We have an inspection integrator who wants a small six-legged walking robot that measures the wall thickness of steel plate by ultrasound. It is for one customer's indoor site, with dry, bare plate, flat on the floor and upright on the walls. We'd build two a year. It's a mid-priced machine: they'll pay for good drives, but not for show. We have the usual small robotics workshop with machine tools, printers, welding and electronics benches, plus outside suppliers for sheet metal, castings, mouldings, coatings and circuit boards.

One person has to lift it into place, so keep it under 3.5 kg, and it must stand inside a 600 mm circle. While walking, the body has to pass over bolt heads 40 mm high and the feet over 5 mm weld beads. On a clean wall, with one foot off, it must still hold twice its own weight. They will also tie on a safety line of 6 mm cord. A reading should take under 4 seconds, within 10 mm of the spot where the robot stopped. The probe must sit flat and be pressed with 3 to 6 N, and it must never carry the robot, even if the power drops during a reading.

The probe is theirs: a 5 MHz twin-crystal pencil type, 11 mm shank, 85 mm from face to head, head 29 mm across. Allow another 0.1 kg for its lead or a heavier probe. The gauge stays on the bench, as do the computer (USB) and the supply (12 V, 50 A), so it works on leads. People will tread on those, and no pull may reach a plug. One switch on the robot has to cut every drive. Feet will wear, so the part that touches the steel must be changeable on site with hand tools.

**Design reasoning**

## What the brief asks of the legs

Servos and idlers come to 1.6 kg, frame and leg metal to 0.8, prints to 0.4, and all the rest with the looms to 0.5. So I allow 3.3 kg for the robot and 0.1 kg for the extra probe load, 3.4 kg or 33.4 N. Four cases size it:

- **Three feet on the floor:** 11.1 N each. With a 71 mm thigh level, the thigh joint needs 11.1 × 0.071 = 0.79 N m.
- **Five feet on a wall:** 6.7 N each if they share equally. The thigh axis is 113 mm off the steel, so 6.7 × 0.113 = 0.76 N m.
- **A foot lifted while stuck:** the foot's full grip loads the leg and frame.
- **Power lost during a reading:** the body drops, and something other than the probe must land first.

## Bringing the probe to the steel

The body must ride over 40 mm bolts, yet the probe must be safe if the robot drops. So the body itself comes down for each reading.

| Choice | Option | At the brief's limits | Result |
|---|---|---|---|
| Reaching the steel | Long probe stroke from standing height | Body can fall 46 mm on to a probe that gives 14 | Probe carries the robot: out |
| | A fourth driven joint per leg | Six more servos: 0.52 kg, so 3.8 kg before brackets | Over 3.5 kg: out |
| | Twist the body over fixed feet | Uses the three joints each leg already has | Chosen |
| Holding on | Suction | Pump and hoses; leaks across weld beads | Out |
| | Electromagnets | Let go when the power does | Out |
| | Permanent magnets, tipped off | Hold without power | Chosen |
| Frame | Flat 3 mm plate | Bends easily under the legs | Out |
| | 45 × 3 bar on edge | 15² = 225 times stiffer under upright loads than the same bar laid flat | Chosen |

The hips stand at radius 170 and the feet at 235. A twist of 32.5° stretches the level distance from hip to foot from 65 to 129.4 mm. The thigh then leans asin((129.4 − 65)/71) = 65°, and the body sinks 71 × (1 − cos 65°) = 41 mm. The ankle cancels the lean, so the soles stay flat. The centre has no reason to move, because all six legs do the same.

Three legs under the probe housing now stand 5 mm off the steel. The probe has used 4 of its 14 mm float, so they land before it goes solid.

## One servo for eighteen joints

Each leg has hip, thigh and ankle joints, all with the same 12 V bus servo: 0.82 N m rated, 4.1 N m at stall. That covers the 0.79 N m case by 4 %, if the robot weighs what I allow and its feet share it equally: both to be checked. Every fork is held at the horn and at an idler opposite, so no leg servo's shaft is loaded from one side only.

The two thigh servos stand tail to tail in a nylon sleeve: 2 × 35.25 + 0.5 = 71 mm between axes. Two bent forks, back to back and a quarter turn apart, join hip and thigh.

If someone lifts a stuck foot, it pulls with 88 N. The thigh servo gives way with the foot 4.1/88 = 47 mm outboard of its axis. The joint between the forks, 44 mm further in, then sees 88 × 91 mm = 8.0 N m, and the frame's face 88 × 153 mm = 13.5 N m. The forks can bend under that, as told at the end; the stress in the frame's welds is still to be worked out.

## Feet that grip, turn and let go

Each foot has a bought 20 mm pot magnet, 88 N pull and 18 N sliding. In the crouch the leg turns 45° over its sole. Scrubbing a stuck sole would take about 18 N × 6.5 mm = 0.12 N m and wear it, so the magnet turns on a stainless pin in an acetal bush.

To let go, the ankle tips the sole over its rim: 88 × 9.7 mm = 0.85 N m. That is just over the rating and a fifth of stall, for a moment. A 30° tip lifts the rim 10 mm. The robot walks slightly twisted, with its thighs leaning 13°, because under a plumb thigh, tipping the sole would first press its rim into the steel.

A wire through the post and the pin's 2 mm hole stops the pin turning, so the magnet's M4 screw comes out with a hexagon key.

## Pressing the probe, not leaning on it

A hobby servo with a 20 mm crank and an 80 mm link moves a carrier 14 mm up and 6 mm down. At its rated 0.27 N m it pushes 13.5 N. The link pushes off centre, so the carrier slides on a 6 mm steel dowel. With 0.1 mm play over 25 mm of guide it rocks about 0.23°. The probe has about 0.5° of freedom of its own, so its face can lie flat.

A spring of 1 mm wire gives about 0.33 N/mm: 2.3 N at first touch and 3.7 N while reading. On the floor, the probe's weight and the extra 0.1 kg bring this to about 5.3 N.

The feed servo reports nothing back, so the carrier's stops lie 3.5 and 2 mm beyond its stroke. On the lower stop the probe stands 13 mm below the housing's legs. A float of 12 mm would go solid there 1 mm early, so the collar's recess in the carrier is deep enough for 14.

## What each piece is made of

At two robots a year nothing earns a mould or die.

| Pieces | Material | Process | What it asks of the shape |
|---|---|---|---|
| Six frame sides | aluminium 6061-T6 | sawn bar, drilled, welded | 30° mitres, beads outside |
| Spokes | aluminium 6061-T6 | sawn, necked on the lathe, anodised | round bar, one cross hole |
| Hip mounts, hip, thigh and ankle forks | aluminium 5052-H32, 2.5 mm | laser, bent, then drilled | two bends each |
| Thigh sleeves, probe holder | PA12 | powder printing | no supports needed |
| Foot posts | aluminium 6061-T6 | turned | bore and seat from one end |
| Swivel pins; bushes | stainless 303; acetal | turned | plain diameters |
| Thrust washers | acetal | laser-cut foil | flat ring |
| Housing halves, carrier, link, board holders | PETG | filament printing | 45° undersides or supports; rod fits reamed or drilled |
| Probe collar | acetal | turned | one hub, one flange |
| Probe spring | stainless 304 | coiled | – |
| Three boards | FR4 | etched, placed | – |

Bought: servos and idlers, magnets, controller module, guide dowel, rocker switch, clips, plugs and screws.

## Power and leads

All drives at stall take 18 × 2.3 + 1 = 42.4 A, inside the supply's 50 A. The inlet has a 25 A fuse, and the controller shares out 22 A. Each leg has its own 8 A fuse. The rocker switch carries only the gate current of two MOSFETs, which cut all nineteen drives.

Six looms arch from a hub board in the housing to the hip servos. A second length loops round each hip, with slack for the twist. Supply and probe leads are each clamped by a P-clip over rubber on one frame side. The same side has an 8 mm hole for the safety line. The USB plug is tied to a rest, but that alone would leave the pull on its grip, so a third P-clip over rubber holds its lead on the opposite side. That clip's M3 screw ends within the 3 mm bar, clear of the controller's pins behind it.

## Building and mending it

Weld the ring, then fit hip mounts, spokes and board holders. Lower the housing on to the spokes, then the carrier with its probe, then the housing top with dowel, feed servo and hub board. Build legs on the bench and fit them from the hip outward. Last come looms, leads and trimming the soles flat on a plate. The housing comes out upward with the legs left on.

## Check against the brief

- **Mass under 3.5 kg:** to be weighed; I allow 3.3 kg, or 3.4 with the extra load.
- **600 mm circle:** met, 505 mm over the thigh sleeves when plumb and about 580 mm on tipped soles, leads aside.
- **40 mm under the body:** met, 44 mm in the walking stance.
- **5 mm beads:** met, 10 mm lift.
- **Twice its weight on a wall:** five feet slide at 90 N, 2.7 times the weight, on thick clean steel. To be tested. At twice the weight the thigh servos need 1.5 N m, over their rating, so only briefly; for how long, a heat test must show. Paint, rust or wet can take all of that margin, hence the line.
- **Under 4 s:** planned motion is 1.13 s down, 1.1 s for the probe and 0.56 s up, 2.8 s in all, which leaves 1.2 s for the gauge to read. To be tested.
- **Within 10 mm:** no drift by geometry; joint play to be tested.
- **Probe flat, 3 to 6 N:** 3.7 to 5.3 N by calculation; both to be tested.
- **Probe never carries the robot:** met on flat steel during a reading, when the probe is set 9 mm below the housing's legs and gives 14. With the carrier on its lower stop it is 13 mm below: the 1 mm left must cover print errors and the collar's setting, to be gauged on each robot.
- **Supply, USB, one switch:** met: 42.4 A at most from 50, a USB lead to the controller, and one rocker for all nineteen drives.
- **Safety line:** the 8 mm hole passes the 6 mm cord, but its edge must be rounded, which isn't in the model yet, and the jerk of a fall worked out.
- **Treading, no pull on plugs:** supply, probe and USB leads are clamped ahead of their plugs; grip and crushing to be tested.
- **Foot change on site:** met.
- **Cost:** not costed; parts, outside work and hours must be priced before release.

A trade-off I accept: nothing is sealed, as the site is dry. Two hazards stay open. The servos have no brakes, so the pose sags without power; how far it does so on a wall is to be worked out, then tried on the line. And the robot must be parked on tipped soles before lifting, since pulling it off flat takes 6 × 88 = 528 N, overloads the hip bearings and can bend the hip and thigh forks for good. Either those pieces get stronger, or the buyer agrees to that rule; we have yet to ask. Without power it can't tip them, hence the lever below.

Missed, and it holds up the release: getting the robot off the steel without power. That takes a hand lever that prises off one sole at a time, and plastic pads to slip under, or the freed magnets grab again. Where the lever bears and how hard one must push are to be worked out, then tested with the power off. The model below has neither lever nor pads yet.

design.py (build123d, millimetres) builds the pieces and their assembly, and ends with product, the parts list, where each made piece names the folder of its shop programs. Its other words: bodies: what moves as one, the first standing still; joins: how the copies of a body hold; joints: a tree, each at 0 in the pose drawn; flexible: thin and springy; stops: copies that meet at the end of a range; loops: pins that close a linkage; springs: their two ends; cables: drawn only; order: each copy with the way it comes from, and how far; show: about six seconds of the product at work; in_place: wound, tied or threaded where it sits; yearly: how many are made in a year; spec: the ratings, loads, sizes and flows of such a product; drives: what moves each axis; tools: tool points with their payload; balances: it walks, flies, swims or balances. Part 1 of 3:

FILE: design.py
"""Hexapod that gauges steel by ultrasound: it twists down over its magnetic feet, then a servo's crank sets the probe down."""

import math
from functools import cache
from itertools import accumulate, combinations

from build123d import *


# ---- Axes
LEG_ANGLES = [30 + 60 * k for k in range(6)]
HIP_R = 170  # centre to hip axis
COXA_L = 65  # hip axis to thigh axis
SERVO_TAIL, TAIL_GAP = 35.25, 0.5  # a servo's axis to its tail; the gap lets the screws find their threads
THIGH_L = 2 * SERVO_TAIL + TAIL_GAP  # thigh axis to ankle axis: two servos tail to tail
ANKLE_Z = 42
HIP_Z = ANKLE_Z + THIGH_L
FOOT_R = HIP_R + COXA_L
HIP_RANGE, THIGH_RANGE, ANKLE_RANGE = [-90, 90], [-25, 135], [-100, 100]  # the controller's limits
FEED_UP, FEED_DOWN = 14, 6  # stroke of the probe feed
STOP_UP, STOP_DOWN = FEED_UP + 3.5, FEED_DOWN + 2  # the carrier's stops lie beyond the stroke, so that the servo never stands on one
PROBE_FLOAT = 14  # the probe gives against its spring until the housing's legs stand on the steel, even with the carrier on its lower stop
CROUCH_TWIST = 32.5
STEP, PEEL = 20, 30  # how far a foot stands before or behind its hip, and how far it is tipped to let go
PROBE_PRESS = 4  # of its float, while it measures

# ---- Holes
M2, M25, M3, M4 = 2, 2.5, 3, 4
CLEAR = {M2: 2.4, M25: 2.9, M3: 3.4, M4: 4.5}
SINK = {M2: 4.48, M25: 5.6, M4: 8.96}  # ISO 10642 heads
HEAD_BORE = 6  # round an M3 cap head
INSERT_D, INSERT_L, INSERT_HOLE = {M3: 4, M4: 5}, {M3: 5, M4: 6}, {M3: 6, M4: 7}
WASHER_D, WASHER_BORE, WASHER_T = {M3: 7, M4: 9}, {M3: 3.2, M4: 4.3}, {M3: 0.5, M4: 0.8}
GRIP = 0.04  # of a plug in its socket

# ---- Bus servo: output along z, horn on top, tail toward -x
SERVO_W, SERVO_T, SERVO_NOSE, SERVO_CORNER = 28.5, 34, 11.25, 3.25
SERVO_SEAMS = (6.5, -8)
LABEL_X, LABEL, SIDE_SLOT_X, SIDE_SLOT, SIDE_HOLES = -17, (16, 10), -4, (13, 3.5), 9  # on each side of the middle case
CASE_X, CASE_Y, CASE_THREAD = SERVO_TAIL - SERVO_CORNER, SERVO_W / 2 - SERVO_CORNER, 5  # M2.5 at 22 x 40
HORN_D, HORN_T, HORN_PROUD, HORN_PCD = 20.5, 4, 2, 16
HORN_FACE = SERVO_T / 2 + HORN_PROUD
PILOT_D, PILOT_H = 7.9, 0.8  # the horn's boss, which centres the fork
CENTRE_BORE, CENTRE_SUNK, CENTRE_THREAD = 5.2, 1.5, 8  # room for the centre screw
SHAFT_D, SHAFT_L = 8, 7
IDLER_T, IDLER_PLAY, IDLER_CAP_D, IDLER_RIM_D, IDLER_RIM_T = 5, 0.1, 7, 10, 1.2  # the servo maker's idler and cap
IDLER_SEAT = IDLER_T + IDLER_PLAY - HORN_FACE
PLUG_X, PLUG_Y, PLUG_L, PLUG_W, PLUG_H, PLUG_SUNK = -15, 11.5, 9.5, 3.8, 6.5, 2.5  # JST EH, three poles

# ---- Bent brackets
SHEET, BEND_R = 2.5, 2.5
FORK_W, FORK_INSIDE, FORK_EYE = 22, 2 * HORN_FACE, 8
SHORT_FORK = 21  # back of the web to the axis
LONG_FORK = COXA_L - SHORT_FORK  # as deep as a gooseneck punch bends
WEB_PITCH = 12  # four screws join the hip and thigh forks
CASE_PLAY, SLEEVE_PLAY = 0.15, 0.3  # on each side of a servo, in its mount and in the sintered sleeve
MOUNT_L, MOUNT_W, MOUNT_INSIDE = 20.5, 30, SERVO_T + 2 * CASE_PLAY
MOUNT_SCREWS = [(-8, 7), (8, 7)]  # across and up from the servo's middle
LIMITER_D, LIMITER_BORE, LIMITER_L = 5, 3.1, 2.5  # steel under each screw of a sleeve; the screw floats 0.3 in it, more than a sintered hole strays
SLEEVE_L, SLEEVE_WALL, SLEEVE_EYE_D, SLEEVE_EYE_Z = 17, LIMITER_L - SLEEVE_PLAY, 2.5, 4.5
TIE_W, TIE_T, TIE_X, TIE_ROOM = 2.5, 0.9, 42, 6

# ---- Foot
MAGNET_D, MAGNET_T, MAGNET_EDGE, MAGNET_SINK, MAGNET_SCREW_Z = 20, 6, 0.3, 9.46, 0.25
THRUST_D, THRUST_T = 16, 0.5  # the swivel
BUSH_BORE, BUSH_SEAT, BUSH_GRIP, BUSH_L = 7, 9.5, 0.08, 8
BUSH_RELIEF = 0.4  # chamfer of its bore, which clears the tool's radius under the pin's head
POST_D, POST_Z = 20, MAGNET_T + THRUST_T
POST_L = ANKLE_Z - SHORT_FORK - POST_Z
POST_LEDGE, POST_BORE = 1.5, 7.5  # the bush stands on the ledge
POST_SCREW_R, POST_THREAD = 7.4, 7
PIN_D, PIN_HEAD_D, PIN_HEAD_T, PIN_THREAD, PIN_DRILLED = 6.85, 9, 4.3, 7.5, 9
PIN_FLOAT = 0.2
PIN_L = THRUST_T + POST_LEDGE + BUSH_L + PIN_FLOAT
TOMMY_D, TOMMY_WAY, TOMMY_Z = 2, 2.5, MAGNET_T + PIN_L + PIN_HEAD_T / 2  # a wire through post and pin holds the pin while its magnet is changed

# ---- Frame
FRAME_FLATS, FRAME_H, FRAME_T = 257, 45, 3
FRAME_OUT = FRAME_FLATS / 2
FRAME_IN = FRAME_OUT - FRAME_T
MITRE = 30
BEAD_R, BEAD_SUNK, BEAD_RIPPLE, BEAD_RIPPLES = 2.9, 1.6, 0.35, 15
SPOKE_D, SPOKE_Z, SPOKE_R, SPOKE_NECK_D, SPOKE_NECK_L = 10, HIP_Z - 11.5, 56, 7, 5
SPOKE_L, SPOKE_THREAD = FRAME_IN - SPOKE_R, 9
LUG_R, LUG_W, LUG_SCREW_R, LUG_SLOT, LUG_PLAY = 66, 14, 61, 1, 0.1  # saddles that lie on the spokes and centre the housing
LANYARD_AT, LANYARD_D = (-33, -13.5), 8  # for the safety line
CLIP_AT, CLIP_TURN = [(-56.5, -15), (-34, 1)], (10, -10)  # screws of the power side's two P-clips, for the supply lead and the probe's
USB_CLIP_AT = (-56, 0)  # screw of the control side's P-clip: an M3, which ends within the bar, as the saddle and the controller's pins lie behind it
CLIP_W, CLIP_T, CLIP_BEND, CLIP_GAP, CLIP_HOLE, CLIP_LEG, CLIP_END = 10, 1.2, 1, 0.2, 4.4, 8, 5  # the leg runs from the bore to the screw, and ends beyond it
WRAP_T, WRAP_L, WRAP_SQUEEZE = 1.25, 12, 0.25  # rubber round each lead, and how far its clip presses it in
FRAME_TIE_Y, FRAME_TIE_LOOM = 18, (-5.5, 26.5)  # the sixth loom is tied to its side

# ---- Probe module: x toward the feed servo, y toward the bus hub
MODULE_ANGLE = 60
HOUSING_R, HOUSING_BORE_R = 55, 47
HOUSING_FOOT_Z, HOUSING_SKIRT_Z, HOUSING_TOP_Z = 46, 72, 140
SPLIT_Z = SPOKE_Z + 9  # between the two printed halves
HOUSING_LEG_W = 28
GUIDE_ANGLE, GUIDE_W, GUIDE_R, GUIDE_PLAY = 60, 8, 50, 0.4  # three runners in grooves clock and stop the carrier
RIM_SCREW_R, RIM_SCREW_ANGLE, RIM_SCREW_L = 51, 20, 30
CARRIER_Z, CARRIER_T, CARRIER_PLAY = 61, 17, 0.5
CARRIER_TOP_Z = CARRIER_Z + CARRIER_T
CHEEK_X, CHEEK_T, CHEEK_H, CHEEK_SHORT, CHEEK_LONG, CHEEK_PLAY = 25, 4, 25, 12, 37, 0.2
PROBE_Z, PROBE_D, PROBE_HEAD_Z, PROBE_HEAD_D, PROBE_HEAD_H = 41, 11, 126, 29, 16
PROBE_SOCKET, PROBE_TURN, PROBE_PINS, PROBE_PIN_D = (23, 9, 6), -38, 10, 4.4
PROBE_PLUG, PROBE_BOOT = (20.4, 6.4, 5), 4
HOLDER_BASE, HOLDER_SHIFT, HOLDER_T, HOLDER_D = (34, 37), (-2, 5.5), 7, 22
HOLDER_SCREWS = [(-12.5, -7), (-12.5, 17.5), (8.5, 17.5)]
COLLAR_Z, COLLAR_D, COLLAR_T, COLLAR_HUB_D, COLLAR_H = 50, 38, 6, 16, 28
SLIDE_PLAY = 0.5
SPRING_D, SPRING_WIRE, SPRING_COILS, SPRING_L, SPRING_FREE = 14, 1, 12, 40, 47
PORT_AT, PORT_D, PORT_LIP = (-32, -6), 13, 1  # a spare port for a 13 hole plug
CAP_D, CAP_H, CAP_DEEP, CAP_BARB, CAP_WALL = 16.5, 1.5, 9.5, 0.33, 1.1

# ---- Probe feed: a standard hobby servo stands on its end between the cheeks, its shaft toward the probe
FEED_L, FEED_W, FEED_FRONT, FEED_BACK, FEED_AXIS = 40.4, 20, 10, 26.7, 10.1  # case; front and back from the ears' underside
EARS_L, EAR_T, EAR_HOLES, EAR_HOLE = 54.5, 2.5, (49.5, 10), 4.4
FEED_SEAMS, FEED_BOSS_D, FEED_BOSS_H, FEED_GEAR_D, FEED_GEAR_X, FEED_LEAD_Z = (4.9, -17.5), 13, 1.6, 10, -8, 4 - FEED_BACK
SPLINE_D, SPLINE_H, SPLINE_TEETH, SPLINE_THREAD = 5.9, 3.8, 25, 5.5
SPLINE_TOP = FEED_FRONT + FEED_BOSS_H + SPLINE_H
SEAT_X, SEAT_Z, SEAT_H, DRIVER_WAY = 36, SPLIT_Z + 24, 10, 6  # the step that takes its lower ear
FEED_Z, EAR_Z = SEAT_Z + FEED_L - FEED_AXIS, SEAT_Z + (FEED_L - EAR_HOLES[0]) / 2
CRANK_R, CRANK_HUB_D, CRANK_END_D, CRANK_T, CRANK_WEB = 20, 11, 7, 4.5, 1.2
CRANK_X = SEAT_X - SPLINE_TOP - CRANK_WEB
LINK_L, LINK_W, LINK_T, LINK_BORE, LINK_LUG_T = 80, 9, 5.7, 4.3, 9
PIVOT_D, PIVOT_L, PIVOT_HEAD, PIVOT_NECK, PIVOT_THREAD = 4, 6, (7, 3), (2.2, 1.5), 7  # shoulder screw 4 x 6
ROD_D, ROD_L = 6, 60  # an ISO 2338 dowel guides the carrier, and keeps the probe square to the steel
ROD_SEAT, ROD_SEAT_L, ROD_BORE = 5.97, 12, 6.1  # it is pressed flush into the housing's top, and the carrier slides on it
ROD_BOSS_D, ROD_BOSS_H, ROD_LEAD = 10, 31.5, 0.5
ROD_AT = (32, (ROD_BOSS_D - FEED_W) / 2 - CHEEK_PLAY - CHEEK_T)  # under the servo and its long cheek, near the link

# ---- Boards and their holders
BOARD_T, BOARD_HOLE = 1.6, 3.2
HUB_Z, HUB_R, HUB_CHORD = SPLIT_Z + 10, 46.5, 17
HUB_SCREWS = [(-33.5, 23), (33.5, 23)]
SADDLE_X, SADDLE_L, SADDLE_ROOF, SADDLE_REACH, SADDLE_STAND, SADDLE_WEB = 36, 32, 6, 15, 5.4, 1.6
USB_GRIP, USB_REST_T, USB_TIE_Z = (11, 8, 14), 5, 9  # the plug is tied to a rest on the saddle
CONTROL_X, CONTROL_SIZE = 45, (52, 44)
CONTROL_SCREWS = [(x, y) for x in (-20.5, 2.5) for y in (-17.5, 17.5)]
MODULE_X, MODULE_SIZE, MODULE_ROWS, MODULE_STAND, MODULE_USB_Z = 16.5, (17.8, 43.2), 15.24, 2.5, 5.5
MODULE_PINS, MODULE_PITCH, MODULE_PIN, MODULE_HOLE, MODULE_TAIL = 15, 2.54, 0.64, 1, 2  # the pins are cropped behind the board
USB_X, USB_Y, USB_Z = CONTROL_X + MODULE_X, -SADDLE_STAND - BOARD_T - MODULE_USB_Z, MODULE_SIZE[1] / 2 + 2.5
USB_W, USB_T = 6.85, 1.8  # USB Micro-B
POWER_X, POWER_Y, POWER_Z, POWER_SIZE = 41, 20, -15, (56, 28)
POWER_T = 1.2  # the fuse holder takes boards up to 1.5
POWER_SCREWS = [(-16.5, -9.5), (16.5, -9.5), (-6, 2.8)]  # the third is beside the fuse
PANEL_L, PANEL_W, PANEL_T, PANEL_Z, PANEL_BACK, PANEL_GUSSET = 25, 19.5, 2, 28.5, 3, 1.6
TRAY_L, TRAY_BACK, TRAY_FLOOR, TRAY_TOP, TRAY_CHEEK, TRAY_GUSSET, TRAY_BOSS, TRAY_RIB = 61, 4.6, 2.5, 8, 4, 16, 8, 3
TRAY_SCREWS = [(-21, -6), (21, -6)]  # across from the holder's middle, and up from the frame side's
TRAY_LIP, GROOVE_PLAY, GROOVE_LEAD = 3, 0.3, 0.8  # the board's edges lie in grooves
SWITCH_Y, SWITCH_RIM, SWITCH_CUT, SWITCH_DEPTH, SWITCH_TABS, SWITCH_TILT = 10.5, (21, 15, 2), (19.2, 13), 12.5, (0, 7), 10
LOOM_D, COAX_D, WIRE_D, USB_D = 7, 2, 1.4, 4
SUPPLY_D = 6  # two cores of 3.3 mm2, each 2.4 across in ETFE, in a PUR sheath
POLE_PITCH, FEED_PITCH = 2.5, 2  # JST EH on 12 V, JST PH on the feed servo's 5 V: neither plug enters the other's socket
COUPLING_L, COUPLING_BODY, COUPLING_BOOT = 44, (16, 8.5), 10
CLIP_D = [lead + 2 * (WRAP_T - WRAP_SQUEEZE) for lead in (SUPPLY_D, COAX_D, USB_D)]

# Places of connectors on their boards
HUB_PITCH, HUB_ROWS = 13.2, (23, 36.5)
HUB_LEG_PLUGS = [(HUB_PITCH * column, HUB_ROWS[row]) for column, row in ((1, 0), (1, 1), (0, 1), (-1, 1), (-1, 0), (0, 0))]
HUB_INLET, HUB_INLET_PITCH, HUB_INLET_HOLE, HUB_LINK = (-24.5, 27), 8.8, 3, (23.5, 31)
CONTROL_LINK, CONTROL_FEED = (-19, 3), (-9, 6.5)
POWER_INLET, POWER_OUTLET, POWER_FUSE, POWER_SWITCH = (-21.5, 4.5), (21.5, 4.5), (-6, 10), [(0.4, -6), (4.6, -6)]
SWITCH_WIRE_HOLE, FUSE_PEG_HOLE = 0.85, 2.4

LOW = (Align.CENTER, Align.CENTER, Align.MIN)
HIGH = (Align.CENTER, Align.CENTER, Align.MAX)
CUT = Mode.SUBTRACT


def polar(r, angle):
    return r * math.cos(math.radians(angle)), r * math.sin(math.radians(angle))


HORN_HOLES = [polar(HORN_PCD / 2, a) for a in (0, 90, 270, 180)]
WEB_HOLES = [(x, y) for x in (-WEB_PITCH / 2, WEB_PITCH / 2) for y in (-WEB_PITCH / 2, WEB_PITCH / 2)]
SLEEVE_HOLES = [(x, z) for x in (-CASE_Y, CASE_Y) for z in (CASE_X - THIGH_L / 2, THIGH_L / 2 - CASE_X)]
POST_HOLES = [(0, -POST_SCREW_R), (0, POST_SCREW_R)]
SPOKE_HOLE = (0, SPOKE_Z - HIP_Z)
MOUNT_CASE_Z = HIP_R - CASE_X - FRAME_OUT
CONTROL_SIDE_HOLES = [(-CONTROL_X - x, y) for x, y in CONTROL_SCREWS]
POWER_SIDE_HOLES = [(POWER_X + x, z) for x, z in TRAY_SCREWS]
EAR_SCREWS = [(y, EAR_Z) for y in (-EAR_HOLES[1] / 2, EAR_HOLES[1] / 2)]
RIM_SCREWS = [polar(RIM_SCREW_R, RIM_SCREW_ANGLE + 120 * k) for k in range(3)]


# ---------------------------------------------------------------- Frame

def frame_side(tapped=()):
    """Mitred flat bar along y, its inner face on x = 0."""
    inner, outer = (r * math.tan(math.radians(MITRE)) for r in (FRAME_IN, FRAME_OUT))
    with BuildPart() as side:
        with BuildSketch():
            Polygon((0, -inner), (FRAME_T, -outer), (FRAME_T, outer), (0, inner), align=None)
        extrude(amount=FRAME_H / 2, both=True)
        with BuildSketch(Plane.YZ):
            with Locations(*MOUNT_SCREWS, *tapped):
                Circle(M3 / 2)
            with Locations(SPOKE_HOLE):
                Circle(CLEAR[M3] / 2)
        extrude(amount=FRAME_T, mode=CUT)
    return side.part


def make_frame_side():
    return frame_side()


def make_control_side():
    return frame_side([*CONTROL_SIDE_HOLES, USB_CLIP_AT])


def make_power_side():
    with BuildPart() as side:
        add(frame_side(POWER_SIDE_HOLES))
        with BuildSketch(Plane.YZ):
            with Locations(*CLIP_AT):
                Circle(M4 / 2)
            with Locations(LANYARD_AT):
                Circle(LANYARD_D / 2)
        extrude(amount=FRAME_T, mode=CUT)
    return side.part


def make_weld_bead():
    """Runs down an outer corner of the frame, which is the z axis; x points outward."""
    pitch = FRAME_H / BEAD_RIPPLES
    ripples = [(BEAD_R - BEAD_RIPPLE * (k % 2 == 0), pitch * (k // 2 + 0.2 * (k % 2)) - FRAME_H / 2) for k in range(2 * BEAD_RIPPLES + 1)]
    with BuildPart() as bead:
        with BuildSketch(Plane.XZ), Locations((-BEAD_SUNK, 0)):
            Polygon((0, -FRAME_H / 2), *ripples, (0, FRAME_H / 2), align=None)
        revolve(axis=Axis((-BEAD_SUNK, 0, 0), (0, 0, 1)))
        with BuildSketch():
            Polygon((0, 0), *[polar(4 * BEAD_R, angle) for angle in (90 + MITRE, 180, 270 - MITRE)], align=None)
        extrude(amount=FRAME_H, both=True, mode=CUT)
    return bead.part


def make_spoke():
    """Its inner end on z = 0; the hole for the housing's screw runs along y."""
    with BuildPart() as spoke:
        Cylinder(SPOKE_D / 2, SPOKE_L - SPOKE_NECK_L, align=LOW)
        Cylinder(SPOKE_NECK_D / 2, SPOKE_L, align=LOW)
        chamfer(spoke.edges().filter_by(GeomType.CIRCLE).sort_by(Axis.Z)[-1], 0.5)
        with Locations((0, 0, SPOKE_L)):
            Hole(M3 / 2, SPOKE_THREAD)
            Hole((M3 - 0.5) / 2, SPOKE_THREAD + 1.5)
        with Locations(Location((0, 0, LUG_SCREW_R - SPOKE_R), (90, 0, 0))):
            Cylinder(M3 / 2, 2 * SPOKE_D, mode=CUT)
    return spoke.part


# ---------------------------------------------------------------- Leg

def channel(width, inside, height):
    """A U of sheet: the back of its web on z = 0, its cheeks at +y and -y."""
    with BuildPart() as u:
        with BuildSketch(Plane.YZ):
            with Locations((0, height)):
                RectangleRounded(inside + 2 * SHEET, 2 * height, BEND_R + SHEET)
                RectangleRounded(inside, 2 * (height - SHEET), BEND_R, mode=CUT)
                Rectangle(2 * inside, 2 * height, align=(Align.CENTER, Align.MIN), mode=CUT)
        extrude(amount=width / 2, both=True)
    return u.part


def fork(reach):
    """A channel with round cheeks, drilled at z = reach. The cheek at -y takes the horn: its eye goes on the boss, and countersunk screws clock it."""
    with BuildPart() as part:
        add(channel(FORK_W, FORK_INSIDE, reach + FORK_W / 2 + 1))
        with BuildSketch(Plane.XZ):
            Rectangle(FORK_W, reach, align=(Align.CENTER, Align.MIN))
            with Locations((0, reach)):
                Circle(FORK_W / 2)
                Circle(FORK_EYE / 2, mode=CUT)
                with Locations(*HORN_HOLES):
                    Circle(CLEAR[M2] / 2, mode=CUT)
        extrude(amount=FORK_INSIDE, both=True, mode=Mode.INTERSECT)
        with Locations(Plane.XZ.offset(FORK_INSIDE / 2 + SHEET)), Locations(*[(x, reach + z) for x, z in HORN_HOLES]):
            CounterSinkHole(CLEAR[M2] / 2, SINK[M2] / 2, SHEET, 90)
    return part.part


def make_hip_mount():
    with BuildPart() as mount:
        add(channel(MOUNT_W, MOUNT_INSIDE, MOUNT_L))
        with Locations(*MOUNT_SCREWS, SPOKE_HOLE):
            Hole(CLEAR[M3] / 2)
        for side in (-1, 1):
            with Locations(Location((0, side * (MOUNT_INSIDE / 2 + SHEET), MOUNT_CASE_Z), (-90 * side, 0, 0))), GridLocations(2 * CASE_Y, 0, 2, 1):
                CounterSinkHole(CLEAR[M25] / 2, SINK[M25] / 2, SHEET, 90)
    return mount.part


def make_hip_fork():
    with BuildPart() as part:
        add(fork(SHORT_FORK))
        with Locations(*WEB_HOLES):
            Hole(M25 / 2)
    return part.part


def make_thigh_fork():
    with BuildPart() as part:
        add(fork(LONG_FORK))
        with Locations(*[(x, y, SHEET) for x, y in WEB_HOLES]):
            CounterSinkHole(CLEAR[M25] / 2, SINK[M25] / 2, SHEET, 90)
    return part.part


def make_ankle_fork():
    with BuildPart() as part:
        add(fork(SHORT_FORK))
        with Locations((0, -FORK_INSIDE / 2, SHORT_FORK)):  # the cheek on the horn's side is slotted
            Box(FORK_EYE, 4 * SHEET, FORK_W, align=LOW, mode=CUT)
        with Locations(*[(x, y, SHEET) for x, y in POST_HOLES]):
            CounterSinkHole(CLEAR[M25] / 2, SINK[M25] / 2, SHEET, 90)
    return part.part


def make_thigh_sleeve():
    inside = (SERVO_W + 2 * SLEEVE_PLAY, SERVO_T + 2 * SLEEVE_PLAY)
    with BuildPart() as sleeve:
        with BuildSketch():
            RectangleRounded(inside[0] + 2 * SLEEVE_WALL, inside[1] + 2 * SLEEVE_WALL, 1.5)
            Rectangle(*inside, mode=CUT)
        extrude(amount=SLEEVE_L / 2, both=True)
        chamfer(sleeve.edges().filter_by(Plane.XY), 0.4)
        with BuildSketch(Plane.XZ):
            with Locations(*SLEEVE_HOLES):
                Circle(LIMITER_D / 2)
        extrude(amount=SERVO_T, both=True, mode=CUT)
        with Locations(*[Location((0, 0, side * SLEEVE_EYE_Z), (-90 * side, 0, 0)) for side in (-1, 1)]):  # an eye over each servo's front
            Cylinder(SLEEVE_EYE_D / 2, SERVO_T, align=LOW, mode=CUT)
    return sleeve.part


def make_foot_post():
    with BuildPart() as post:
        Cylinder(POST_D / 2, POST_L, align=LOW)
        with Locations((0, 0, POST_L)):
            CounterBoreHole(POST_BORE / 2, BUSH_SEAT / 2, POST_L - POST_LEDGE)
        rims = post.edges().filter_by(GeomType.CIRCLE).group_by(Axis.Z)
        chamfer([*rims[0], *rims[-1]], 0.3)
        with Locations(*[(x, y, POST_L) for x, y in POST_HOLES]):
            Hole(M25 / 2, POST_THREAD)
            Hole((M25 - 0.45) / 2, POST_THREAD + 1.5)
        with Locations(Location((0, 0, TOMMY_Z - POST_Z), (0, -90, 0))):
            Cylinder(TOMMY_WAY / 2, POST_D, align=LOW, mode=CUT)
    return post.part


def make_swivel_bush():
    """Caught between the post's ledge and the pin's head; its top face carries the magnet's pull."""
    with BuildPart() as bush:
        Cylinder((BUSH_SEAT + BUSH_GRIP) / 2, BUSH_L, align=LOW)
        chamfer(bush.edges().sort_by(Axis.Z)[0], 0.3)
        with Locations((0, 0, BUSH_L)):
            CounterSinkHole(BUSH_BORE / 2, BUSH_BORE / 2 + BUSH_RELIEF, BUSH_L, 90)
    return bush.part


def make_thrust_washer():
    """Carries the robot's weight from the post to the magnet."""
    with BuildPart() as washer:
        Cylinder(THRUST_D / 2, THRUST_T, align=LOW)
        Hole(POST_BORE / 2)
    return washer.part


def make_swivel_pin():
    with BuildPart() as pin:
        Cylinder(PIN_D / 2, PIN_L, align=LOW)
        with Locations((0, 0, PIN_L)):
            Cylinder(PIN_HEAD_D / 2, PIN_HEAD_T, align=LOW)
        rims = pin.edges().filter_by(GeomType.CIRCLE).sort_by(Axis.Z)
        chamfer([rims[0], rims[-1]], 0.3)
        with Locations(Location((0, 0, TOMMY_Z - MAGNET_T), (0, 90, 0))):
            Cylinder(TOMMY_D / 2, 2 * PIN_HEAD_D, mode=CUT)
        Cylinder(M4 / 2, PIN_THREAD, align=LOW, mode=CUT)
        Cylinder((M4 - 0.7) / 2, PIN_DRILLED, align=LOW, mode=CUT)
    return pin.part


# ---------------------------------------------------------------- Probe module

def make_housing():
    """Lower half, its top on z = 0: a tube on three legs, with saddles for the spokes and grooves for the carrier."""
    spoke_z = SPOKE_Z - SPLIT_Z
    with BuildPart() as housing:
        Cylinder(HOUSING_R, SPLIT_Z - HOUSING_SKIRT_Z, align=HIGH)
        with BuildSketch():
            with PolarLocations(HOUSING_BORE_R, 3, GUIDE_ANGLE):
                Rectangle(HOUSING_R / 2, HOUSING_LEG_W)
            Circle(HOUSING_R, mode=Mode.INTERSECT)
        extrude(amount=HOUSING_FOOT_Z - SPLIT_Z)
        with PolarLocations(LUG_R, 6, LEG_ANGLES[0]):
            Box(LUG_R - HOUSING_BORE_R, LUG_W, -spoke_z, align=(Align.MAX, Align.CENTER, Align.MAX))
        Hole(HOUSING_BORE_R)
        with PolarLocations(GUIDE_R + GUIDE_PLAY, 3, GUIDE_ANGLE):
            Box(GUIDE_W, GUIDE_W + 2 * GUIDE_PLAY, SPLIT_Z - CARRIER_Z + STOP_DOWN, align=(Align.MAX, Align.CENTER, Align.MAX), mode=CUT)
        with PolarLocations(HOUSING_R, 6, LEG_ANGLES[0]), Locations(Location((0, 0, spoke_z - LUG_PLAY), (0, 90, 0))):
            Cylinder(SPOKE_D / 2 + LUG_PLAY, LUG_R - HOUSING_R, align=LOW, mode=CUT)
        with BuildSketch(), PolarLocations(LUG_SCREW_R, 6, LEG_ANGLES[0]):
            SlotCenterToCenter(LUG_SLOT, CLEAR[M3])
        extrude(amount=spoke_z, mode=CUT)
        with Locations(*RIM_SCREWS):
            Hole(INSERT_D[M3] / 2, INSERT_HOLE[M3])
    return housing.part


def make_housing_top():
    """Upper half, standing on z = 0: the rim, a seat and two cheeks for the feed servo, a lug for the guide rod, and two posts for the hub board."""
    high, seat, half = HOUSING_TOP_Z - SPLIT_Z, SEAT_Z - SPLIT_Z, FEED_W / 2 + CHEEK_PLAY
    wall_in, wall_out, short, long = HOUSING_BORE_R, HOUSING_R - 2, CHEEK_X + CHEEK_SHORT, CHEEK_X + CHEEK_LONG
    with BuildPart() as top:
        Cylinder(HOUSING_R, high, align=LOW)
        Hole(HOUSING_BORE_R)
        chamfer(top.edges().group_by(Axis.Z)[-1], 0.8)
        with Locations((0, 0, seat)):
            Box(2 * HOUSING_R, 2 * half, high, align=(Align.MIN, Align.CENTER, Align.MIN), mode=CUT)
        with BuildSketch(Plane.XZ):
            Polygon((SEAT_X, seat), (SEAT_X, seat - SEAT_H), (wall_in, seat - SEAT_H - wall_in + SEAT_X), (wall_in, seat), align=None)
        extrude(amount=half, both=True)
        long_cheek = [(wall_out, high - long + wall_out), (long, high), (long, high + CHEEK_H)]
        short_cheek = [(wall_in, high), (short, high), (short, high + CHEEK_H)]
        for y, outline in ((-half, long_cheek), (half + CHEEK_T, short_cheek)):
            with BuildSketch(Plane.XZ.offset(-y)):
                Polygon((CHEEK_X, high), (wall_in, high - wall_in + CHEEK_X), *outline, (CHEEK_X, high + CHEEK_H), align=None)
            extrude(amount=CHEEK_T)
        with BuildSketch(), Locations(ROD_AT):
            Circle(ROD_BOSS_D / 2)
            Rectangle(SEAT_X - ROD_AT[0], ROD_BOSS_D, align=(Align.MIN, Align.CENTER))
        extrude(amount=ROD_SEAT_L)
        with Locations((SEAT_X, ROD_AT[1])):
            Box(wall_in - SEAT_X, ROD_BOSS_D, seat, align=(Align.MIN, Align.CENTER, Align.MIN))
        with Locations(Location(ROD_AT) * Rot(180, 0, 0)):
            CounterSinkHole(ROD_SEAT / 2, ROD_SEAT / 2 + ROD_LEAD, ROD_SEAT_L, 90)
        with Locations(*[Location((SEAT_X, y, z - SPLIT_Z), (0, -90, 0)) for y, z in EAR_SCREWS]):
            Hole(INSERT_D[M4] / 2, INSERT_HOLE[M4])
            Cylinder(DRIVER_WAY / 2, 2 * HOUSING_R, align=LOW, mode=CUT)  # through the far wall
        with BuildSketch():
            for x, y in HUB_SCREWS:
                with Locations(Location((x, y), math.degrees(math.atan2(y, x)))), Locations((4, 0)):
                    SlotCenterToCenter(8, 8)
        extrude(amount=HUB_Z - SPLIT_Z)
        with Locations(*[(x, y, HUB_Z - SPLIT_Z) for x, y in HUB_SCREWS]):
            Hole(INSERT_D[M3] / 2, INSERT_HOLE[M3])
        with Locations(*[(x, y, high) for x, y in RIM_SCREWS]):
            CounterBoreHole(CLEAR[M3] / 2, HEAD_BORE / 2, high - RIM_SCREW_L + INSERT_L[M3], high)
    return top.part


def make_carrier():
    with BuildPart() as carrier:
        Cylinder(HOUSING_BORE_R - CARRIER_PLAY, CARRIER_T, align=LOW)
        with PolarLocations(GUIDE_R, 3, GUIDE_ANGLE):
            Box(GUIDE_W, GUIDE_W, SPLIT_Z - STOP_UP - CARRIER_Z, align=(Align.MAX, Align.CENTER, Align.MIN))
        Hole((COLLAR_HUB_D + SLIDE_PLAY) / 2)
        Cylinder(COLLAR_D / 2 + SLIDE_PLAY, COLLAR_Z + COLLAR_T + PROBE_FLOAT - CARRIER_Z, align=LOW, mode=CUT)  # room for the collar
        with Locations(Location(PORT_AT) * Rot(180, 0, 0)):
            Hole(PORT_D / 2)
            Hole(PORT_D / 2 + PORT_LIP, CARRIER_T - 2 * PORT_LIP)
            with Locations((0, 0, 2 * PORT_LIP - CARRIER_T)):
                Cone(PORT_D / 2, PORT_D / 2 + PORT_LIP, PORT_LIP, align=HIGH, mode=CUT)
        with BuildSketch(Plane.YZ.offset(CRANK_X)), Locations((-CRANK_R, FEED_Z - LINK_L - CARRIER_Z)):  # lug for the feed's link
            Rectangle(LINK_W, LINK_W, align=(Align.CENTER, Align.MAX))
            Circle(LINK_W / 2)
            Circle(INSERT_D[M3] / 2, mode=CUT)
        extrude(amount=LINK_LUG_T)
        with Locations((*ROD_AT, ROD_BOSS_H)):
            Cylinder(ROD_BOSS_D / 2, ROD_BOSS_H, align=HIGH)
            CounterSinkHole(ROD_BORE / 2, ROD_BORE / 2 + ROD_LEAD, ROD_BOSS_H, 90)
        with Locations(*[(x, y, CARRIER_T) for x, y in HOLDER_SCREWS]):
            Hole(INSERT_D[M3] / 2, INSERT_HOLE[M3])
    return carrier.part


def make_feed_link():
    with BuildPart() as link:
        with BuildSketch():
            SlotCenterToCenter(LINK_L, LINK_W)
            with GridLocations(LINK_L, 0, 2, 1):
                Circle(LINK_BORE / 2, mode=CUT)
        extrude(amount=LINK_T)
        chamfer(link.edges().filter_by(Plane.XY), 0.4)
    return link.part


def make_probe_holder():
    with BuildPart() as holder:
        with BuildSketch(), Locations(HOLDER_SHIFT):
            RectangleRounded(*HOLDER_BASE, 6.5)
        extrude(amount=HOLDER_T)
        Cylinder(HOLDER_D / 2, PROBE_HEAD_Z - CARRIER_TOP_Z, align=LOW)
        Hole((PROBE_D + SLIDE_PLAY) / 2)
        Cylinder((COLLAR_HUB_D + SLIDE_PLAY) / 2, COLLAR_Z + COLLAR_H + SPRING_L - CARRIER_TOP_Z, align=LOW, mode=CUT)
        chamfer(holder.faces().sort_by(Axis.Z)[-1].edges(), 0.5)
        with Locations(*HOLDER_SCREWS):
            Hole(CLEAR[M3] / 2)
    return holder.part


def make_probe_collar():
    with BuildPart() as collar:
        Cylinder(COLLAR_D / 2, COLLAR_T, align=LOW)
        Cylinder(COLLAR_HUB_D / 2, COLLAR_H, align=LOW)
        rims = collar.edges().filter_by(GeomType.CIRCLE).sort_by(Axis.Z)
        chamfer([rims[0], rims[-1]], 0.5)
        Hole(PROBE_D / 2)
        with Locations(Location((0, 0, COLLAR_T / 2), (0, 90, 0))):
            Cylinder(M3 / 2, COLLAR_D, align=LOW, mode=CUT)
    return collar.part


def make_probe_spring():
    with BuildPart() as spring:
        Cylinder(SPRING_D / 2, SPRING_L, align=LOW)
        Hole(SPRING_D / 2 - SPRING_WIRE)
    return spring.part


# ---------------------------------------------------------------- Boards and their holders

def make_control_saddle():
    """Hooks over a frame side, whose inner face is y = 0. Two rails hold the control board off the wall, and the web runs on behind the controller's pins."""
    top, lip, plug_x = FRAME_H / 2, FRAME_T + 0.6, USB_X - SADDLE_X
    rest_y, end = USB_Y + USB_GRIP[1] / 2, plug_x + MODULE_SIZE[0] / 2
    with BuildPart() as saddle:
        with BuildSketch(Plane.YZ):
            Polygon((0, -top), (0, top), (lip, top), (lip, top - 8), (lip + 2.5, top - 8), (lip + 2.5, top + SADDLE_ROOF), (-SADDLE_REACH, top + SADDLE_ROOF),
                    (-SADDLE_REACH, top), (-SADDLE_WEB, top), (-SADDLE_WEB, -top), align=None)
            fillet(vertices().group_by(Axis.Y)[-1], 2)
            with Locations((-SADDLE_STAND / 2, 0)), GridLocations(0, FRAME_H - 9, 1, 2):
                Rectangle(SADDLE_STAND, 9)
        extrude(amount=SADDLE_L / 2, both=True)
        with BuildSketch(Plane.YZ):
            Polygon((0, -top), (0, top), (FRAME_T, top), (FRAME_T, top + SADDLE_ROOF), (rest_y, top + SADDLE_ROOF), (rest_y, top), (-SADDLE_WEB, top), (-SADDLE_WEB, -top), align=None)
        extrude(amount=end)
        with Locations((plug_x, rest_y, top)):  # rest for the USB plug
            Box(USB_GRIP[0], USB_REST_T, USB_Z + USB_GRIP[2] - top, align=(Align.CENTER, Align.MIN, Align.MIN))
        with BuildSketch(Plane.XZ), Locations(*[(CONTROL_X - SADDLE_X + x, y) for x, y in CONTROL_SCREWS]):
            Circle(CLEAR[M3] / 2)
        extrude(amount=SADDLE_STAND, mode=CUT)
    return saddle.part


def make_switch_holder():
    """Its back on y = 0, against a frame side: a panel for the switch above, and below it a tray with two gusseted cheeks, whose grooves take the power board."""
    floor, rear, front = -FRAME_H / 2, POWER_Y - POWER_SIZE[1] / 2 - GROOVE_PLAY, POWER_Y + POWER_SIZE[1] / 2
    roof = POWER_Z + POWER_T + GROOVE_PLAY
    from_back = (Align.CENTER, Align.MIN, Align.MIN)
    with BuildPart() as holder:
        with Locations((0, 0, floor)):
            Box(PANEL_L, PANEL_BACK, PANEL_Z - floor, align=from_back)
            Box(TRAY_L, TRAY_BACK, TRAY_TOP - floor, align=from_back)
            Box(TRAY_L, front, TRAY_FLOOR, align=from_back)
            for x, y in POWER_SCREWS:
                with Locations((x, 0)):
                    Box(TRAY_BOSS, POWER_Y + y + TRAY_BOSS / 2, POWER_Z - floor, align=from_back)
            with Locations(*[(x, 0) for x, _ in POWER_SCREWS[:2]]):  # a rib beside each socket
                Box(TRAY_RIB, front, POWER_Z - floor, align=from_back)
        for x in (-TRAY_L / 2, TRAY_L / 2 - TRAY_CHEEK):
            with BuildSketch(Plane.YZ.offset(x)):
                Polygon((0, floor), (front, floor), (front, roof + TRAY_LIP), (TRAY_GUSSET, roof + TRAY_LIP), (TRAY_BACK, TRAY_TOP), (0, TRAY_TOP), align=None)
            extrude(amount=TRAY_CHEEK)
        with BuildSketch(Plane.YZ):
            Polygon((rear, POWER_Z), (front - GROOVE_LEAD, POWER_Z), (front, POWER_Z - GROOVE_LEAD), (front, roof + GROOVE_LEAD), (front - GROOVE_LEAD, roof), (rear, roof), align=None)
        extrude(amount=POWER_SIZE[0] / 2 + GROOVE_PLAY, both=True, mode=CUT)
        with Locations((0, 0, PANEL_Z)):
            Box(PANEL_L, PANEL_W, PANEL_T, align=(Align.CENTER, Align.MIN, Align.MAX))
        for x in (-PANEL_L / 2, PANEL_L / 2 - PANEL_GUSSET):
            with BuildSketch(Plane.YZ.offset(x)):
                Polygon((0, PANEL_Z - PANEL_W - PANEL_T), (PANEL_W, PANEL_Z - PANEL_T), (0, PANEL_Z - PANEL_T), align=None)
            extrude(amount=PANEL_GUSSET)
        with Locations((0, SWITCH_Y, PANEL_Z)):  # cut-out of a 21 x 15 rocker switch
            Box(SWITCH_CUT[0] + 0.2, SWITCH_CUT[1], PANEL_T, align=HIGH, mode=CUT)
        with Locations(*[(x, POWER_Y + y, POWER_Z) for x, y in POWER_SCREWS]):
            Hole(INSERT_D[M3] / 2, INSERT_HOLE[M3])
        with BuildSketch(Plane.XZ), Locations(*TRAY_SCREWS):
            Circle(CLEAR[M3] / 2)
        extrude(amount=-TRAY_BACK, mode=CUT)
    return holder.part


def plain_board(size, screws, thickness=BOARD_T):
    with BuildPart() as board:
        with BuildSketch():
            Rectangle(*size)
            with Locations(*screws):
                Circle(BOARD_HOLE / 2, mode=CUT)
        extrude(amount=thickness)
    return board.part


def make_control_board():
    with BuildPart() as board:
        add(plain_board(CONTROL_SIZE, CONTROL_SCREWS))
        with Locations((MODULE_X, 0)), GridLocations(MODULE_ROWS, MODULE_PITCH, 2, MODULE_PINS):
            Hole(MODULE_HOLE / 2)
    return board.part


def make_power_board():
    with BuildPart() as board:
        add(plain_board(POWER_SIZE, POWER_SCREWS, POWER_T))
        with Locations(*POWER_SWITCH):
            Hole(SWITCH_WIRE_HOLE / 2)
        with Locations(POWER_FUSE):
            Hole(FUSE_PEG_HOLE / 2)
    return board.part


def make_hub_board():
    with BuildPart() as board:
        with BuildSketch():
            Circle(HUB_R)
            with Locations((0, HUB_CHORD)):
                Rectangle(2 * HUB_R, 2 * HUB_R, align=(Align.CENTER, Align.MAX), mode=CUT)
            with Locations(*HUB_SCREWS):
                Circle(BOARD_HOLE / 2, mode=CUT)
            with Locations(HUB_INLET), GridLocations(0, HUB_INLET_PITCH, 1, 2):  # for the trunk's wires
                Circle(HUB_INLET_HOLE / 2, mode=CUT)
        extrude(amount=BOARD_T)
    return board.part


# ---------------------------------------------------------------- Bought units

def make_servo_case():
    front, back = SERVO_T / 2, -SERVO_T / 2
    length, middle = SERVO_NOSE + SERVO_TAIL, (SERVO_NOSE - SERVO_TAIL) / 2
    with BuildPart() as case:
        with BuildSketch(), Locations((middle, 0)):
            RectangleRounded(length, SERVO_W, SERVO_CORNER)
        extrude(amount=front, both=True)
        chamfer(case.edges().filter_by(Plane.XY), 0.6)
        for z in SERVO_SEAMS:  # front, middle and back case
            with BuildSketch(Plane.XY.offset(z)), Locations((middle, 0)):
                Rectangle(length + 2, SERVO_W + 2)
                RectangleRounded(length - 0.6, SERVO_W - 0.6, SERVO_CORNER - 0.3, mode=CUT)
            extrude(amount=0.4, mode=CUT)
        for side in (-1, 1):  # a recess for the label, and a slot with two spare mounting holes
            with Locations(Location((0, side * SERVO_W / 2, -0.5), (-90 * side, 0, 0))):
                with Locations((LABEL_X, 0)):
                    Box(*LABEL, 0.2, align=HIGH, mode=CUT)
                with Locations((SIDE_SLOT_X, 0)):
                    Box(SIDE_SLOT[1], SIDE_SLOT[0], 0.6, align=HIGH, mode=CUT)
                    with GridLocations(0, SIDE_HOLES, 1, 2):
                        Hole(M25 / 2, 3)
        with Locations((SERVO_NOSE, 0, back + 4)):  # window of the status lamp
            Box(1, 8, 2, mode=CUT)
        with Locations((0, 0, front)):
            Hole(HORN_D / 2 + 0.25, HORN_T - HORN_PROUD + 0.2)
            Hole(SHAFT_D / 2 + 0.03, HORN_T - HORN_PROUD + SHAFT_L)
        with Locations((0, 0, IDLER_SEAT)):  # seat of the maker's idler set
            Cylinder(HORN_D / 2 + 0.25, IDLER_T, align=HIGH, mode=CUT)
            Cylinder(M25 / 2, CENTRE_THREAD, align=LOW, mode=CUT)
        for face in (Plane.XY.offset(front), Plane.YX.offset(front) * Rot(0, 0, 90)):
            with Locations(face):
                with Locations((-CASE_X, -CASE_Y), (-CASE_X, CASE_Y)):
                    Hole(M25 / 2, CASE_THREAD)
                with Locations((SERVO_NOSE - SERVO_CORNER, -CASE_Y), (SERVO_NOSE - SERVO_CORNER, CASE_Y)):  # sunk case screws
                    Hole(2.1, 0.8)
                    Hole(0.9, 2)
        for side in (-1, 1):  # bus sockets, with a notch for the wires
            with Locations((PLUG_X, side * PLUG_Y, back)):
                Box(PLUG_L, PLUG_W, PLUG_H + PLUG_SUNK, align=LOW, mode=CUT)
                with Locations((0, side * PLUG_W / 2)):
                    Box(PLUG_L - 2, PLUG_W, 4, align=LOW, mode=CUT)
    return case.part


def make_servo_horn():
    with BuildPart() as horn:
        with Locations((0, 0, HORN_FACE)):
            Cylinder(HORN_D / 2, HORN_T, align=HIGH)
            chamfer(horn.edges().sort_by(Axis.Z)[-1], 0.3)
            Cylinder(PILOT_D / 2, PILOT_H, align=LOW)
            chamfer(horn.edges().sort_by(Axis.Z)[-1], PILOT_H / 2)
            Cylinder(SHAFT_D / 2, HORN_T + SHAFT_L, align=HIGH)
            CounterBoreHole(M25 / 2, CENTRE_BORE / 2, CENTRE_SUNK, CENTRE_SUNK + CENTRE_THREAD)
            with Locations(*HORN_HOLES):
                Hole(M2 / 2)
    return horn.part


def make_idler():
    """Carries the fork's second cheek, in the servo's coordinates. It takes thrust both ways, between its seat and the cap's rim."""
    with BuildPart() as idler:
        with Locations((0, 0, -HORN_FACE)):
            Cylinder(HORN_D / 2, IDLER_T, align=LOW)
            chamfer(idler.edges().filter_by(GeomType.CIRCLE), 0.3)
            Cylinder(IDLER_RIM_D / 2 + 0.25, IDLER_RIM_T + 2 * IDLER_PLAY, align=LOW, mode=CUT)
            Hole((IDLER_CAP_D + IDLER_PLAY) / 2)
            with Locations(*HORN_HOLES):
                Hole(M2 / 2)
    return idler.part


def make_idler_cap():
    with BuildPart() as cap:
        with Locations((0, 0, IDLER_PLAY - HORN_FACE)):
            Cylinder(IDLER_RIM_D / 2, IDLER_RIM_T, align=LOW)
            Cylinder(IDLER_CAP_D / 2, IDLER_T, align=LOW)
            Cylinder(CENTRE_BORE / 2, CENTRE_SUNK, align=LOW, mode=CUT)
            Hole(CLEAR[M25] / 2)
    return cap.part


def make_limiter():
    """Its knurl, 0.4 over the hole, melts its own seat in the sleeve."""
    with BuildPart() as limiter:
        Cylinder(LIMITER_D / 2, LIMITER_L, align=HIGH)
        chamfer(limiter.edges().sort_by(Axis.Z)[0], 0.2)
        Hole(LIMITER_BORE / 2)
    return limiter.part


def make_bus_plug():
    with BuildPart() as plug:
        Box(PLUG_L, PLUG_W + GRIP, PLUG_H, align=LOW)
        with GridLocations(POLE_PITCH, 0, 3, 1):
            Box(1.8, 2.2, 2, align=LOW, mode=CUT)
    return plug.part


def make_foot_magnet():
    with BuildPart() as magnet:
        Cylinder(MAGNET_D / 2, MAGNET_T, align=LOW)
        chamfer(magnet.edges().filter_by(GeomType.CIRCLE), MAGNET_EDGE)
        with Locations(Rot(180, 0, 0)):
            CounterSinkHole(CLEAR[M4] / 2, MAGNET_SINK / 2, MAGNET_T, 90)
    return magnet.part


def make_feed_servo_case():
    """Its shaft is the z axis, the ears' underside lies on z = 0, and the lead leaves at +x."""
    middle = FEED_AXIS - FEED_L / 2
    with BuildPart() as case:
        with Locations((middle, 0, FEED_FRONT)):
            Box(FEED_L, FEED_W, FEED_FRONT + FEED_BACK, align=HIGH)
        fillet(case.edges().filter_by(Axis.Z), 1)
        for z in FEED_SEAMS:  # lid, middle and floor
            with BuildSketch(Plane.XY.offset(z)), Locations((middle, 0)):
                Rectangle(FEED_L + 1, FEED_W + 1)
                Rectangle(FEED_L - 0.6, FEED_W - 0.6, mode=CUT)
            extrude(amount=0.3, mode=CUT)
        with BuildSketch(), Locations((middle, 0)):
            RectangleRounded(EARS_L, FEED_W, 1.6)
            with GridLocations(*EAR_HOLES, 2, 2):
                Circle(EAR_HOLE / 2, mode=CUT)
        extrude(amount=EAR_T)
        with BuildSketch(Plane.XY.offset(FEED_FRONT)):
            Circle(FEED_BOSS_D / 2)
            with Locations((FEED_GEAR_X, 0)):
                Circle(FEED_GEAR_D / 2)
        extrude(amount=FEED_BOSS_H)
        with Locations((0, 0, FEED_FRONT + FEED_BOSS_H)):
            Hole(SPLINE_D / 2 + 0.05, SPLINE_THREAD + 0.5 - SPLINE_H)
        with Locations(Location((middle, 0, -FEED_BACK), (180, 0, 0))), GridLocations(FEED_L - 5, FEED_W - 5, 2, 2):  # sunk case screws
            Hole(1.7, 0.8)
            Hole(0.7, 1.8)
        with Locations((FEED_AXIS, 0, FEED_LEAD_Z)):  # grommet of the lead
            Box(3, 6, 3)
    return case.part


def make_feed_servo_shaft():
    with BuildPart() as shaft:
        with Locations((0, 0, SPLINE_TOP)):
            Cylinder(SPLINE_D / 2, SPLINE_THREAD + 0.5, align=HIGH)
            with PolarLocations(SPLINE_D / 2, SPLINE_TEETH):
                Box(0.6, 0.3, SPLINE_H - 0.4, align=HIGH, mode=CUT)
            Hole(M3 / 2, SPLINE_THREAD)
    return shaft.part

def make_feed_crank():
    """Servo arm for the 25-tooth spline, its face on z = 0 and its arm toward -y."""
    with BuildPart() as crank:
        with BuildSketch():
            with BuildLine():
                Polyline((-CRANK_HUB_D / 2, 0), (-CRANK_END_D / 2, -CRANK_R), (CRANK_END_D / 2, -CRANK_R), (CRANK_HUB_D / 2, 0), close=True)
            make_face()
            Circle(CRANK_HUB_D / 2)
            with Locations((0, -CRANK_R)):
                Circle(CRANK_END_D / 2)
                Circle(M3 / 2, mode=CUT)
            Circle(CLEAR[M3] / 2, mode=CUT)
        extrude(amount=-CRANK_T)
        with Locations((0, 0, -CRANK_WEB)):
            Cylinder(SPLINE_D / 2, CRANK_T, align=HIGH, mode=CUT)
    return crank.part


def make_probe():
    """Its face on z = 0."""
    shank = PROBE_HEAD_Z - PROBE_Z
    with BuildPart() as probe:
        Cylinder(PROBE_D / 2 - 0.02, shank, align=LOW)
        with Locations((0, 0, shank)):
            Cylinder(PROBE_HEAD_D / 2, PROBE_HEAD_H, align=LOW)
        rims = probe.edges().filter_by(GeomType.CIRCLE).sort_by(Axis.Z)
        chamfer(rims[-1], 1.5)
        chamfer(rims[0], 0.5)
        with Locations((0, 0, shank + PROBE_HEAD_H)):
            Box(*PROBE_SOCKET, align=HIGH, mode=CUT)
    return probe.part


def make_probe_socket():
    """Twin coaxial socket, for the sending and the receiving crystal."""
    with BuildPart() as socket:
        Box(*PROBE_SOCKET, align=HIGH)
        Box(PROBE_SOCKET[0] - 2.4, PROBE_SOCKET[1] - 2.4, 1, align=HIGH, mode=CUT)
        with GridLocations(PROBE_PINS, 0, 2, 1):
            Hole(PROBE_PIN_D / 2, 5)
    return socket.part


def make_probe_plug():
    """Twin elbow plug of the gauge's lead, which leaves toward -x."""
    with BuildPart() as plug:
        Box(*PROBE_PLUG, align=LOW)
        fillet(plug.edges().group_by(Axis.Z)[-1], 1.2)
        with GridLocations(PROBE_PINS, 0, 2, 1):
            Cylinder((PROBE_PIN_D + GRIP) / 2, 3.5, align=HIGH)
        with Locations(Location((1 - PROBE_PLUG[0] / 2, 0, PROBE_PLUG[2] - 2), (0, -90, 0))):
            Cone(1.6, 1.2, PROBE_BOOT + 1, align=LOW)
    return plug.part


def make_controller():
    """Arduino Nano Every on its pin strips, the USB socket toward +y."""
    with BuildPart() as module:
        with GridLocations(MODULE_ROWS, 0, 2, 1):
            Box(MODULE_PITCH, MODULE_PINS * MODULE_PITCH, MODULE_STAND, align=LOW)
        with GridLocations(MODULE_ROWS, MODULE_PITCH, 2, MODULE_PINS):
            Box(MODULE_PIN, MODULE_PIN, BOARD_T + MODULE_TAIL, align=HIGH)
        with Locations((0, 0, MODULE_STAND)):
            Box(*MODULE_SIZE, BOARD_T, align=LOW)
        with Locations((0, -6, MODULE_STAND + BOARD_T), (0, 6, MODULE_STAND + BOARD_T)):
            Box(6, 6, 1, align=LOW)
        with Locations((0, MODULE_SIZE[1] / 2 - 1.75, MODULE_USB_Z)):  # USB Micro-B
            Box(7.6, 5.5, 2.8)
            with Locations((0, 0.5)):
                Box(USB_W, 5.5, USB_T, mode=CUT)
    return module.part


def make_usb_plug():
    """Micro-B; the grip stands on z = 0."""
    with BuildPart() as plug:
        Box(*USB_GRIP, align=LOW)
        fillet(plug.edges().filter_by(Axis.Z), 2.5)
        fillet(plug.edges().group_by(Axis.Z)[-1], 1.5)
        with Locations((0, 0, USB_GRIP[2])):
            Cone(3.4, 2.5, 10, align=LOW)
        Box(USB_W, USB_T + GRIP, 6.5, align=HIGH)
    return plug.part


def make_switch_housing():
    end = SWITCH_CUT[0] / 2 - 0.2
    with BuildPart() as housing:
        Box(*SWITCH_RIM, align=LOW)
        fillet(housing.edges().filter_by(Axis.Z), 1)
        chamfer(housing.faces().sort_by(Axis.Z)[-1].edges(), 0.5)
        Box(SWITCH_CUT[0] - 0.3, SWITCH_CUT[1] - 0.3, SWITCH_DEPTH, align=HIGH)
        with BuildSketch(Plane.XZ):  # snap wedges
            Polygon((end, -0.8), (end + 0.75, -2.9), (end, -8.1), align=None)
            mirror(about=Plane.YZ)
        extrude(amount=2.9, both=True)
        with Locations((0, 0, -4.6)):  # well and pivots of the rocker
            Box(SWITCH_CUT[0] - 2.3, SWITCH_CUT[1] - 1.7, SWITCH_RIM[0], align=LOW, mode=CUT)
        with Locations(Location((0, 0, SWITCH_RIM[2] / 2), (90, 0, 0))):
            Cylinder(0.65, SWITCH_CUT[1] - 0.8, mode=CUT)
        with Locations(*[(x, 0, -SWITCH_DEPTH) for x in SWITCH_TABS]):
            Box(0.8, 4.8, 7.5, align=HIGH)
    return housing.part


def make_switch_rocker():
    """Its pivot on the y axis."""
    r = SWITCH_CUT[0] / 2 - 1.3
    tip = 1.3 + r * math.tan(math.radians(SWITCH_TILT))
    with BuildPart() as rocker:
        with BuildSketch(Plane.XZ):
            Circle(r)
            Polygon((0, 1.3), (r, tip), (r, -2), (-r, -2), (-r, tip), align=None, mode=Mode.INTERSECT)
        extrude(amount=SWITCH_CUT[1] / 2 - 1, both=True)
        Cylinder(0.6, SWITCH_CUT[1] - 0.9, rotation=(90, 0, 0))
    return rocker.part


def make_supply_coupling():
    """The lead to the robot leaves at z = 0."""
    with BuildPart() as coupling:
        for end, shoulder in ((0, COUPLING_BOOT), (COUPLING_L, COUPLING_L - COUPLING_BOOT)):
            with BuildSketch(Plane.XY.offset(end)):
                RectangleRounded(SUPPLY_D + 2, SUPPLY_D + 1, SUPPLY_D / 2)
            with BuildSketch(Plane.XY.offset(shoulder)):
                RectangleRounded(*COUPLING_BODY, SUPPLY_D / 2)
            loft()
        with BuildSketch(Plane.XY.offset(COUPLING_BOOT)):
            RectangleRounded(*COUPLING_BODY, SUPPLY_D / 2)
        extrude(amount=COUPLING_L - 2 * COUPLING_BOOT)
        with BuildSketch(Plane.XY.offset(COUPLING_L / 2)):  # where the halves part
            Rectangle(COUPLING_L, COUPLING_L)
            RectangleRounded(COUPLING_BODY[0] - 1, COUPLING_BODY[1] - 1, SUPPLY_D / 2 - 0.5, mode=CUT)
        extrude(amount=0.4, both=True, mode=CUT)
    return coupling.part


def p_clip(bore):
    """Stands on z = 0; its lead runs along y above x = 0."""
    r, bend, screw = (bore + CLIP_T) / 2, CLIP_BEND + CLIP_T / 2, bore / 2 + CLIP_LEG
    centre, upper = r + CLIP_T / 2, 1.5 * CLIP_T + CLIP_GAP
    fall = math.degrees(math.asin((centre - upper - bend) / (r + bend)))
    knee = polar(r + bend, fall)[0]
    with BuildPart() as clip:
        with BuildLine(Plane.XZ) as path:
            Line((screw + CLIP_END, CLIP_T / 2), (0, CLIP_T / 2))
            CenterArc((0, centre), r, -90, -270 - fall)
            CenterArc((knee, upper + bend), bend, 180 - fall, 90 + fall)
            Line((knee, upper), (screw + CLIP_END, upper))
        with BuildSketch(Plane(origin=(screw + CLIP_END, 0, CLIP_T / 2), x_dir=(0, 1, 0), z_dir=(-1, 0, 0))):
            Rectangle(CLIP_W, CLIP_T)
        sweep(path=path.line)
        with Locations((screw, 0)):
            Hole(CLIP_HOLE / 2)
        fillet(clip.edges().filter_by(Axis.Z).group_by(Axis.X)[-1], 0.4 * CLIP_W)
    return clip.part


def make_tether_clip():
    return p_clip(CLIP_D[0])


def make_probe_clip():
    return p_clip(CLIP_D[1])


def make_usb_clip():
    return p_clip(CLIP_D[2])


def lead_wrap(lead):
    """Rubber tape, wound tight on a lead that runs along y, as it is before the clip squeezes it."""
    with BuildPart() as wrap:
        with BuildSketch(Plane.XZ):
            Circle(lead / 2 + WRAP_T)
            Circle(lead / 2, mode=CUT)
        extrude(amount=WRAP_L / 2, both=True)
    return wrap.part


def make_tether_wrap():
    return lead_wrap(SUPPLY_D)


def make_probe_wrap():
    return lead_wrap(COAX_D)


def make_usb_wrap():
    return lead_wrap(USB_D)


def make_hole_plug():
    """The underside of its head on z = 0."""
    shank = PORT_D / 2 - 0.05
    with BuildPart() as plug:
        with BuildSketch(Plane.XZ):
            Polygon((0, 0), (shank - CAP_WALL, 0), (shank - CAP_WALL, -CAP_DEEP), (shank - 0.5, -CAP_DEEP), (PORT_D / 2 + CAP_BARB, -3.8), (shank, -0.4), (shank, 0),
                    (CAP_D / 2, 0), (CAP_D / 2, CAP_H - 0.3), (CAP_D / 4, CAP_H), (0, CAP_H), align=None)
        revolve(axis=Axis.Z)
        with Locations((0, 0, -0.8)), PolarLocations(PORT_D / 2, 4):  # slots between the fingers
            Box(PORT_D / 2, 1.6, CAP_DEEP, align=HIGH, mode=CUT)
    return plug.part


def tie_round(bundle, head_at):
    """A cable tie drawn up round the sketch bundle, which lies on the xy plane; its head hangs under head_at."""
    with BuildPart() as tie:
        with BuildSketch():
            offset(bundle, TIE_T)
            with Locations(head_at):
                Rectangle(4.6, 3.6, align=(Align.CENTER, Align.MAX))
            add(bundle, mode=CUT)
        extrude(amount=TIE_W / 2, both=True)
    return tie.part


def make_cable_tie():
    """Round a cheek of the thigh fork, whose outer face is x = 0, and left loose enough for the loom to slide."""
    with BuildSketch() as bundle:
        Rectangle(SHEET, FORK_W, align=(Align.MIN, Align.CENTER))
        with Locations((-LOOM_D / 2 - 0.5, -TIE_ROOM), (-LOOM_D / 2 - 0.5, TIE_ROOM)):
            RegularPolygon(LOOM_D / 2 + 0.4, 12, major_radius=False, rotation=15)
        make_hull()
    return tie_round(bundle.sketch, (0, -FORK_W / 2))
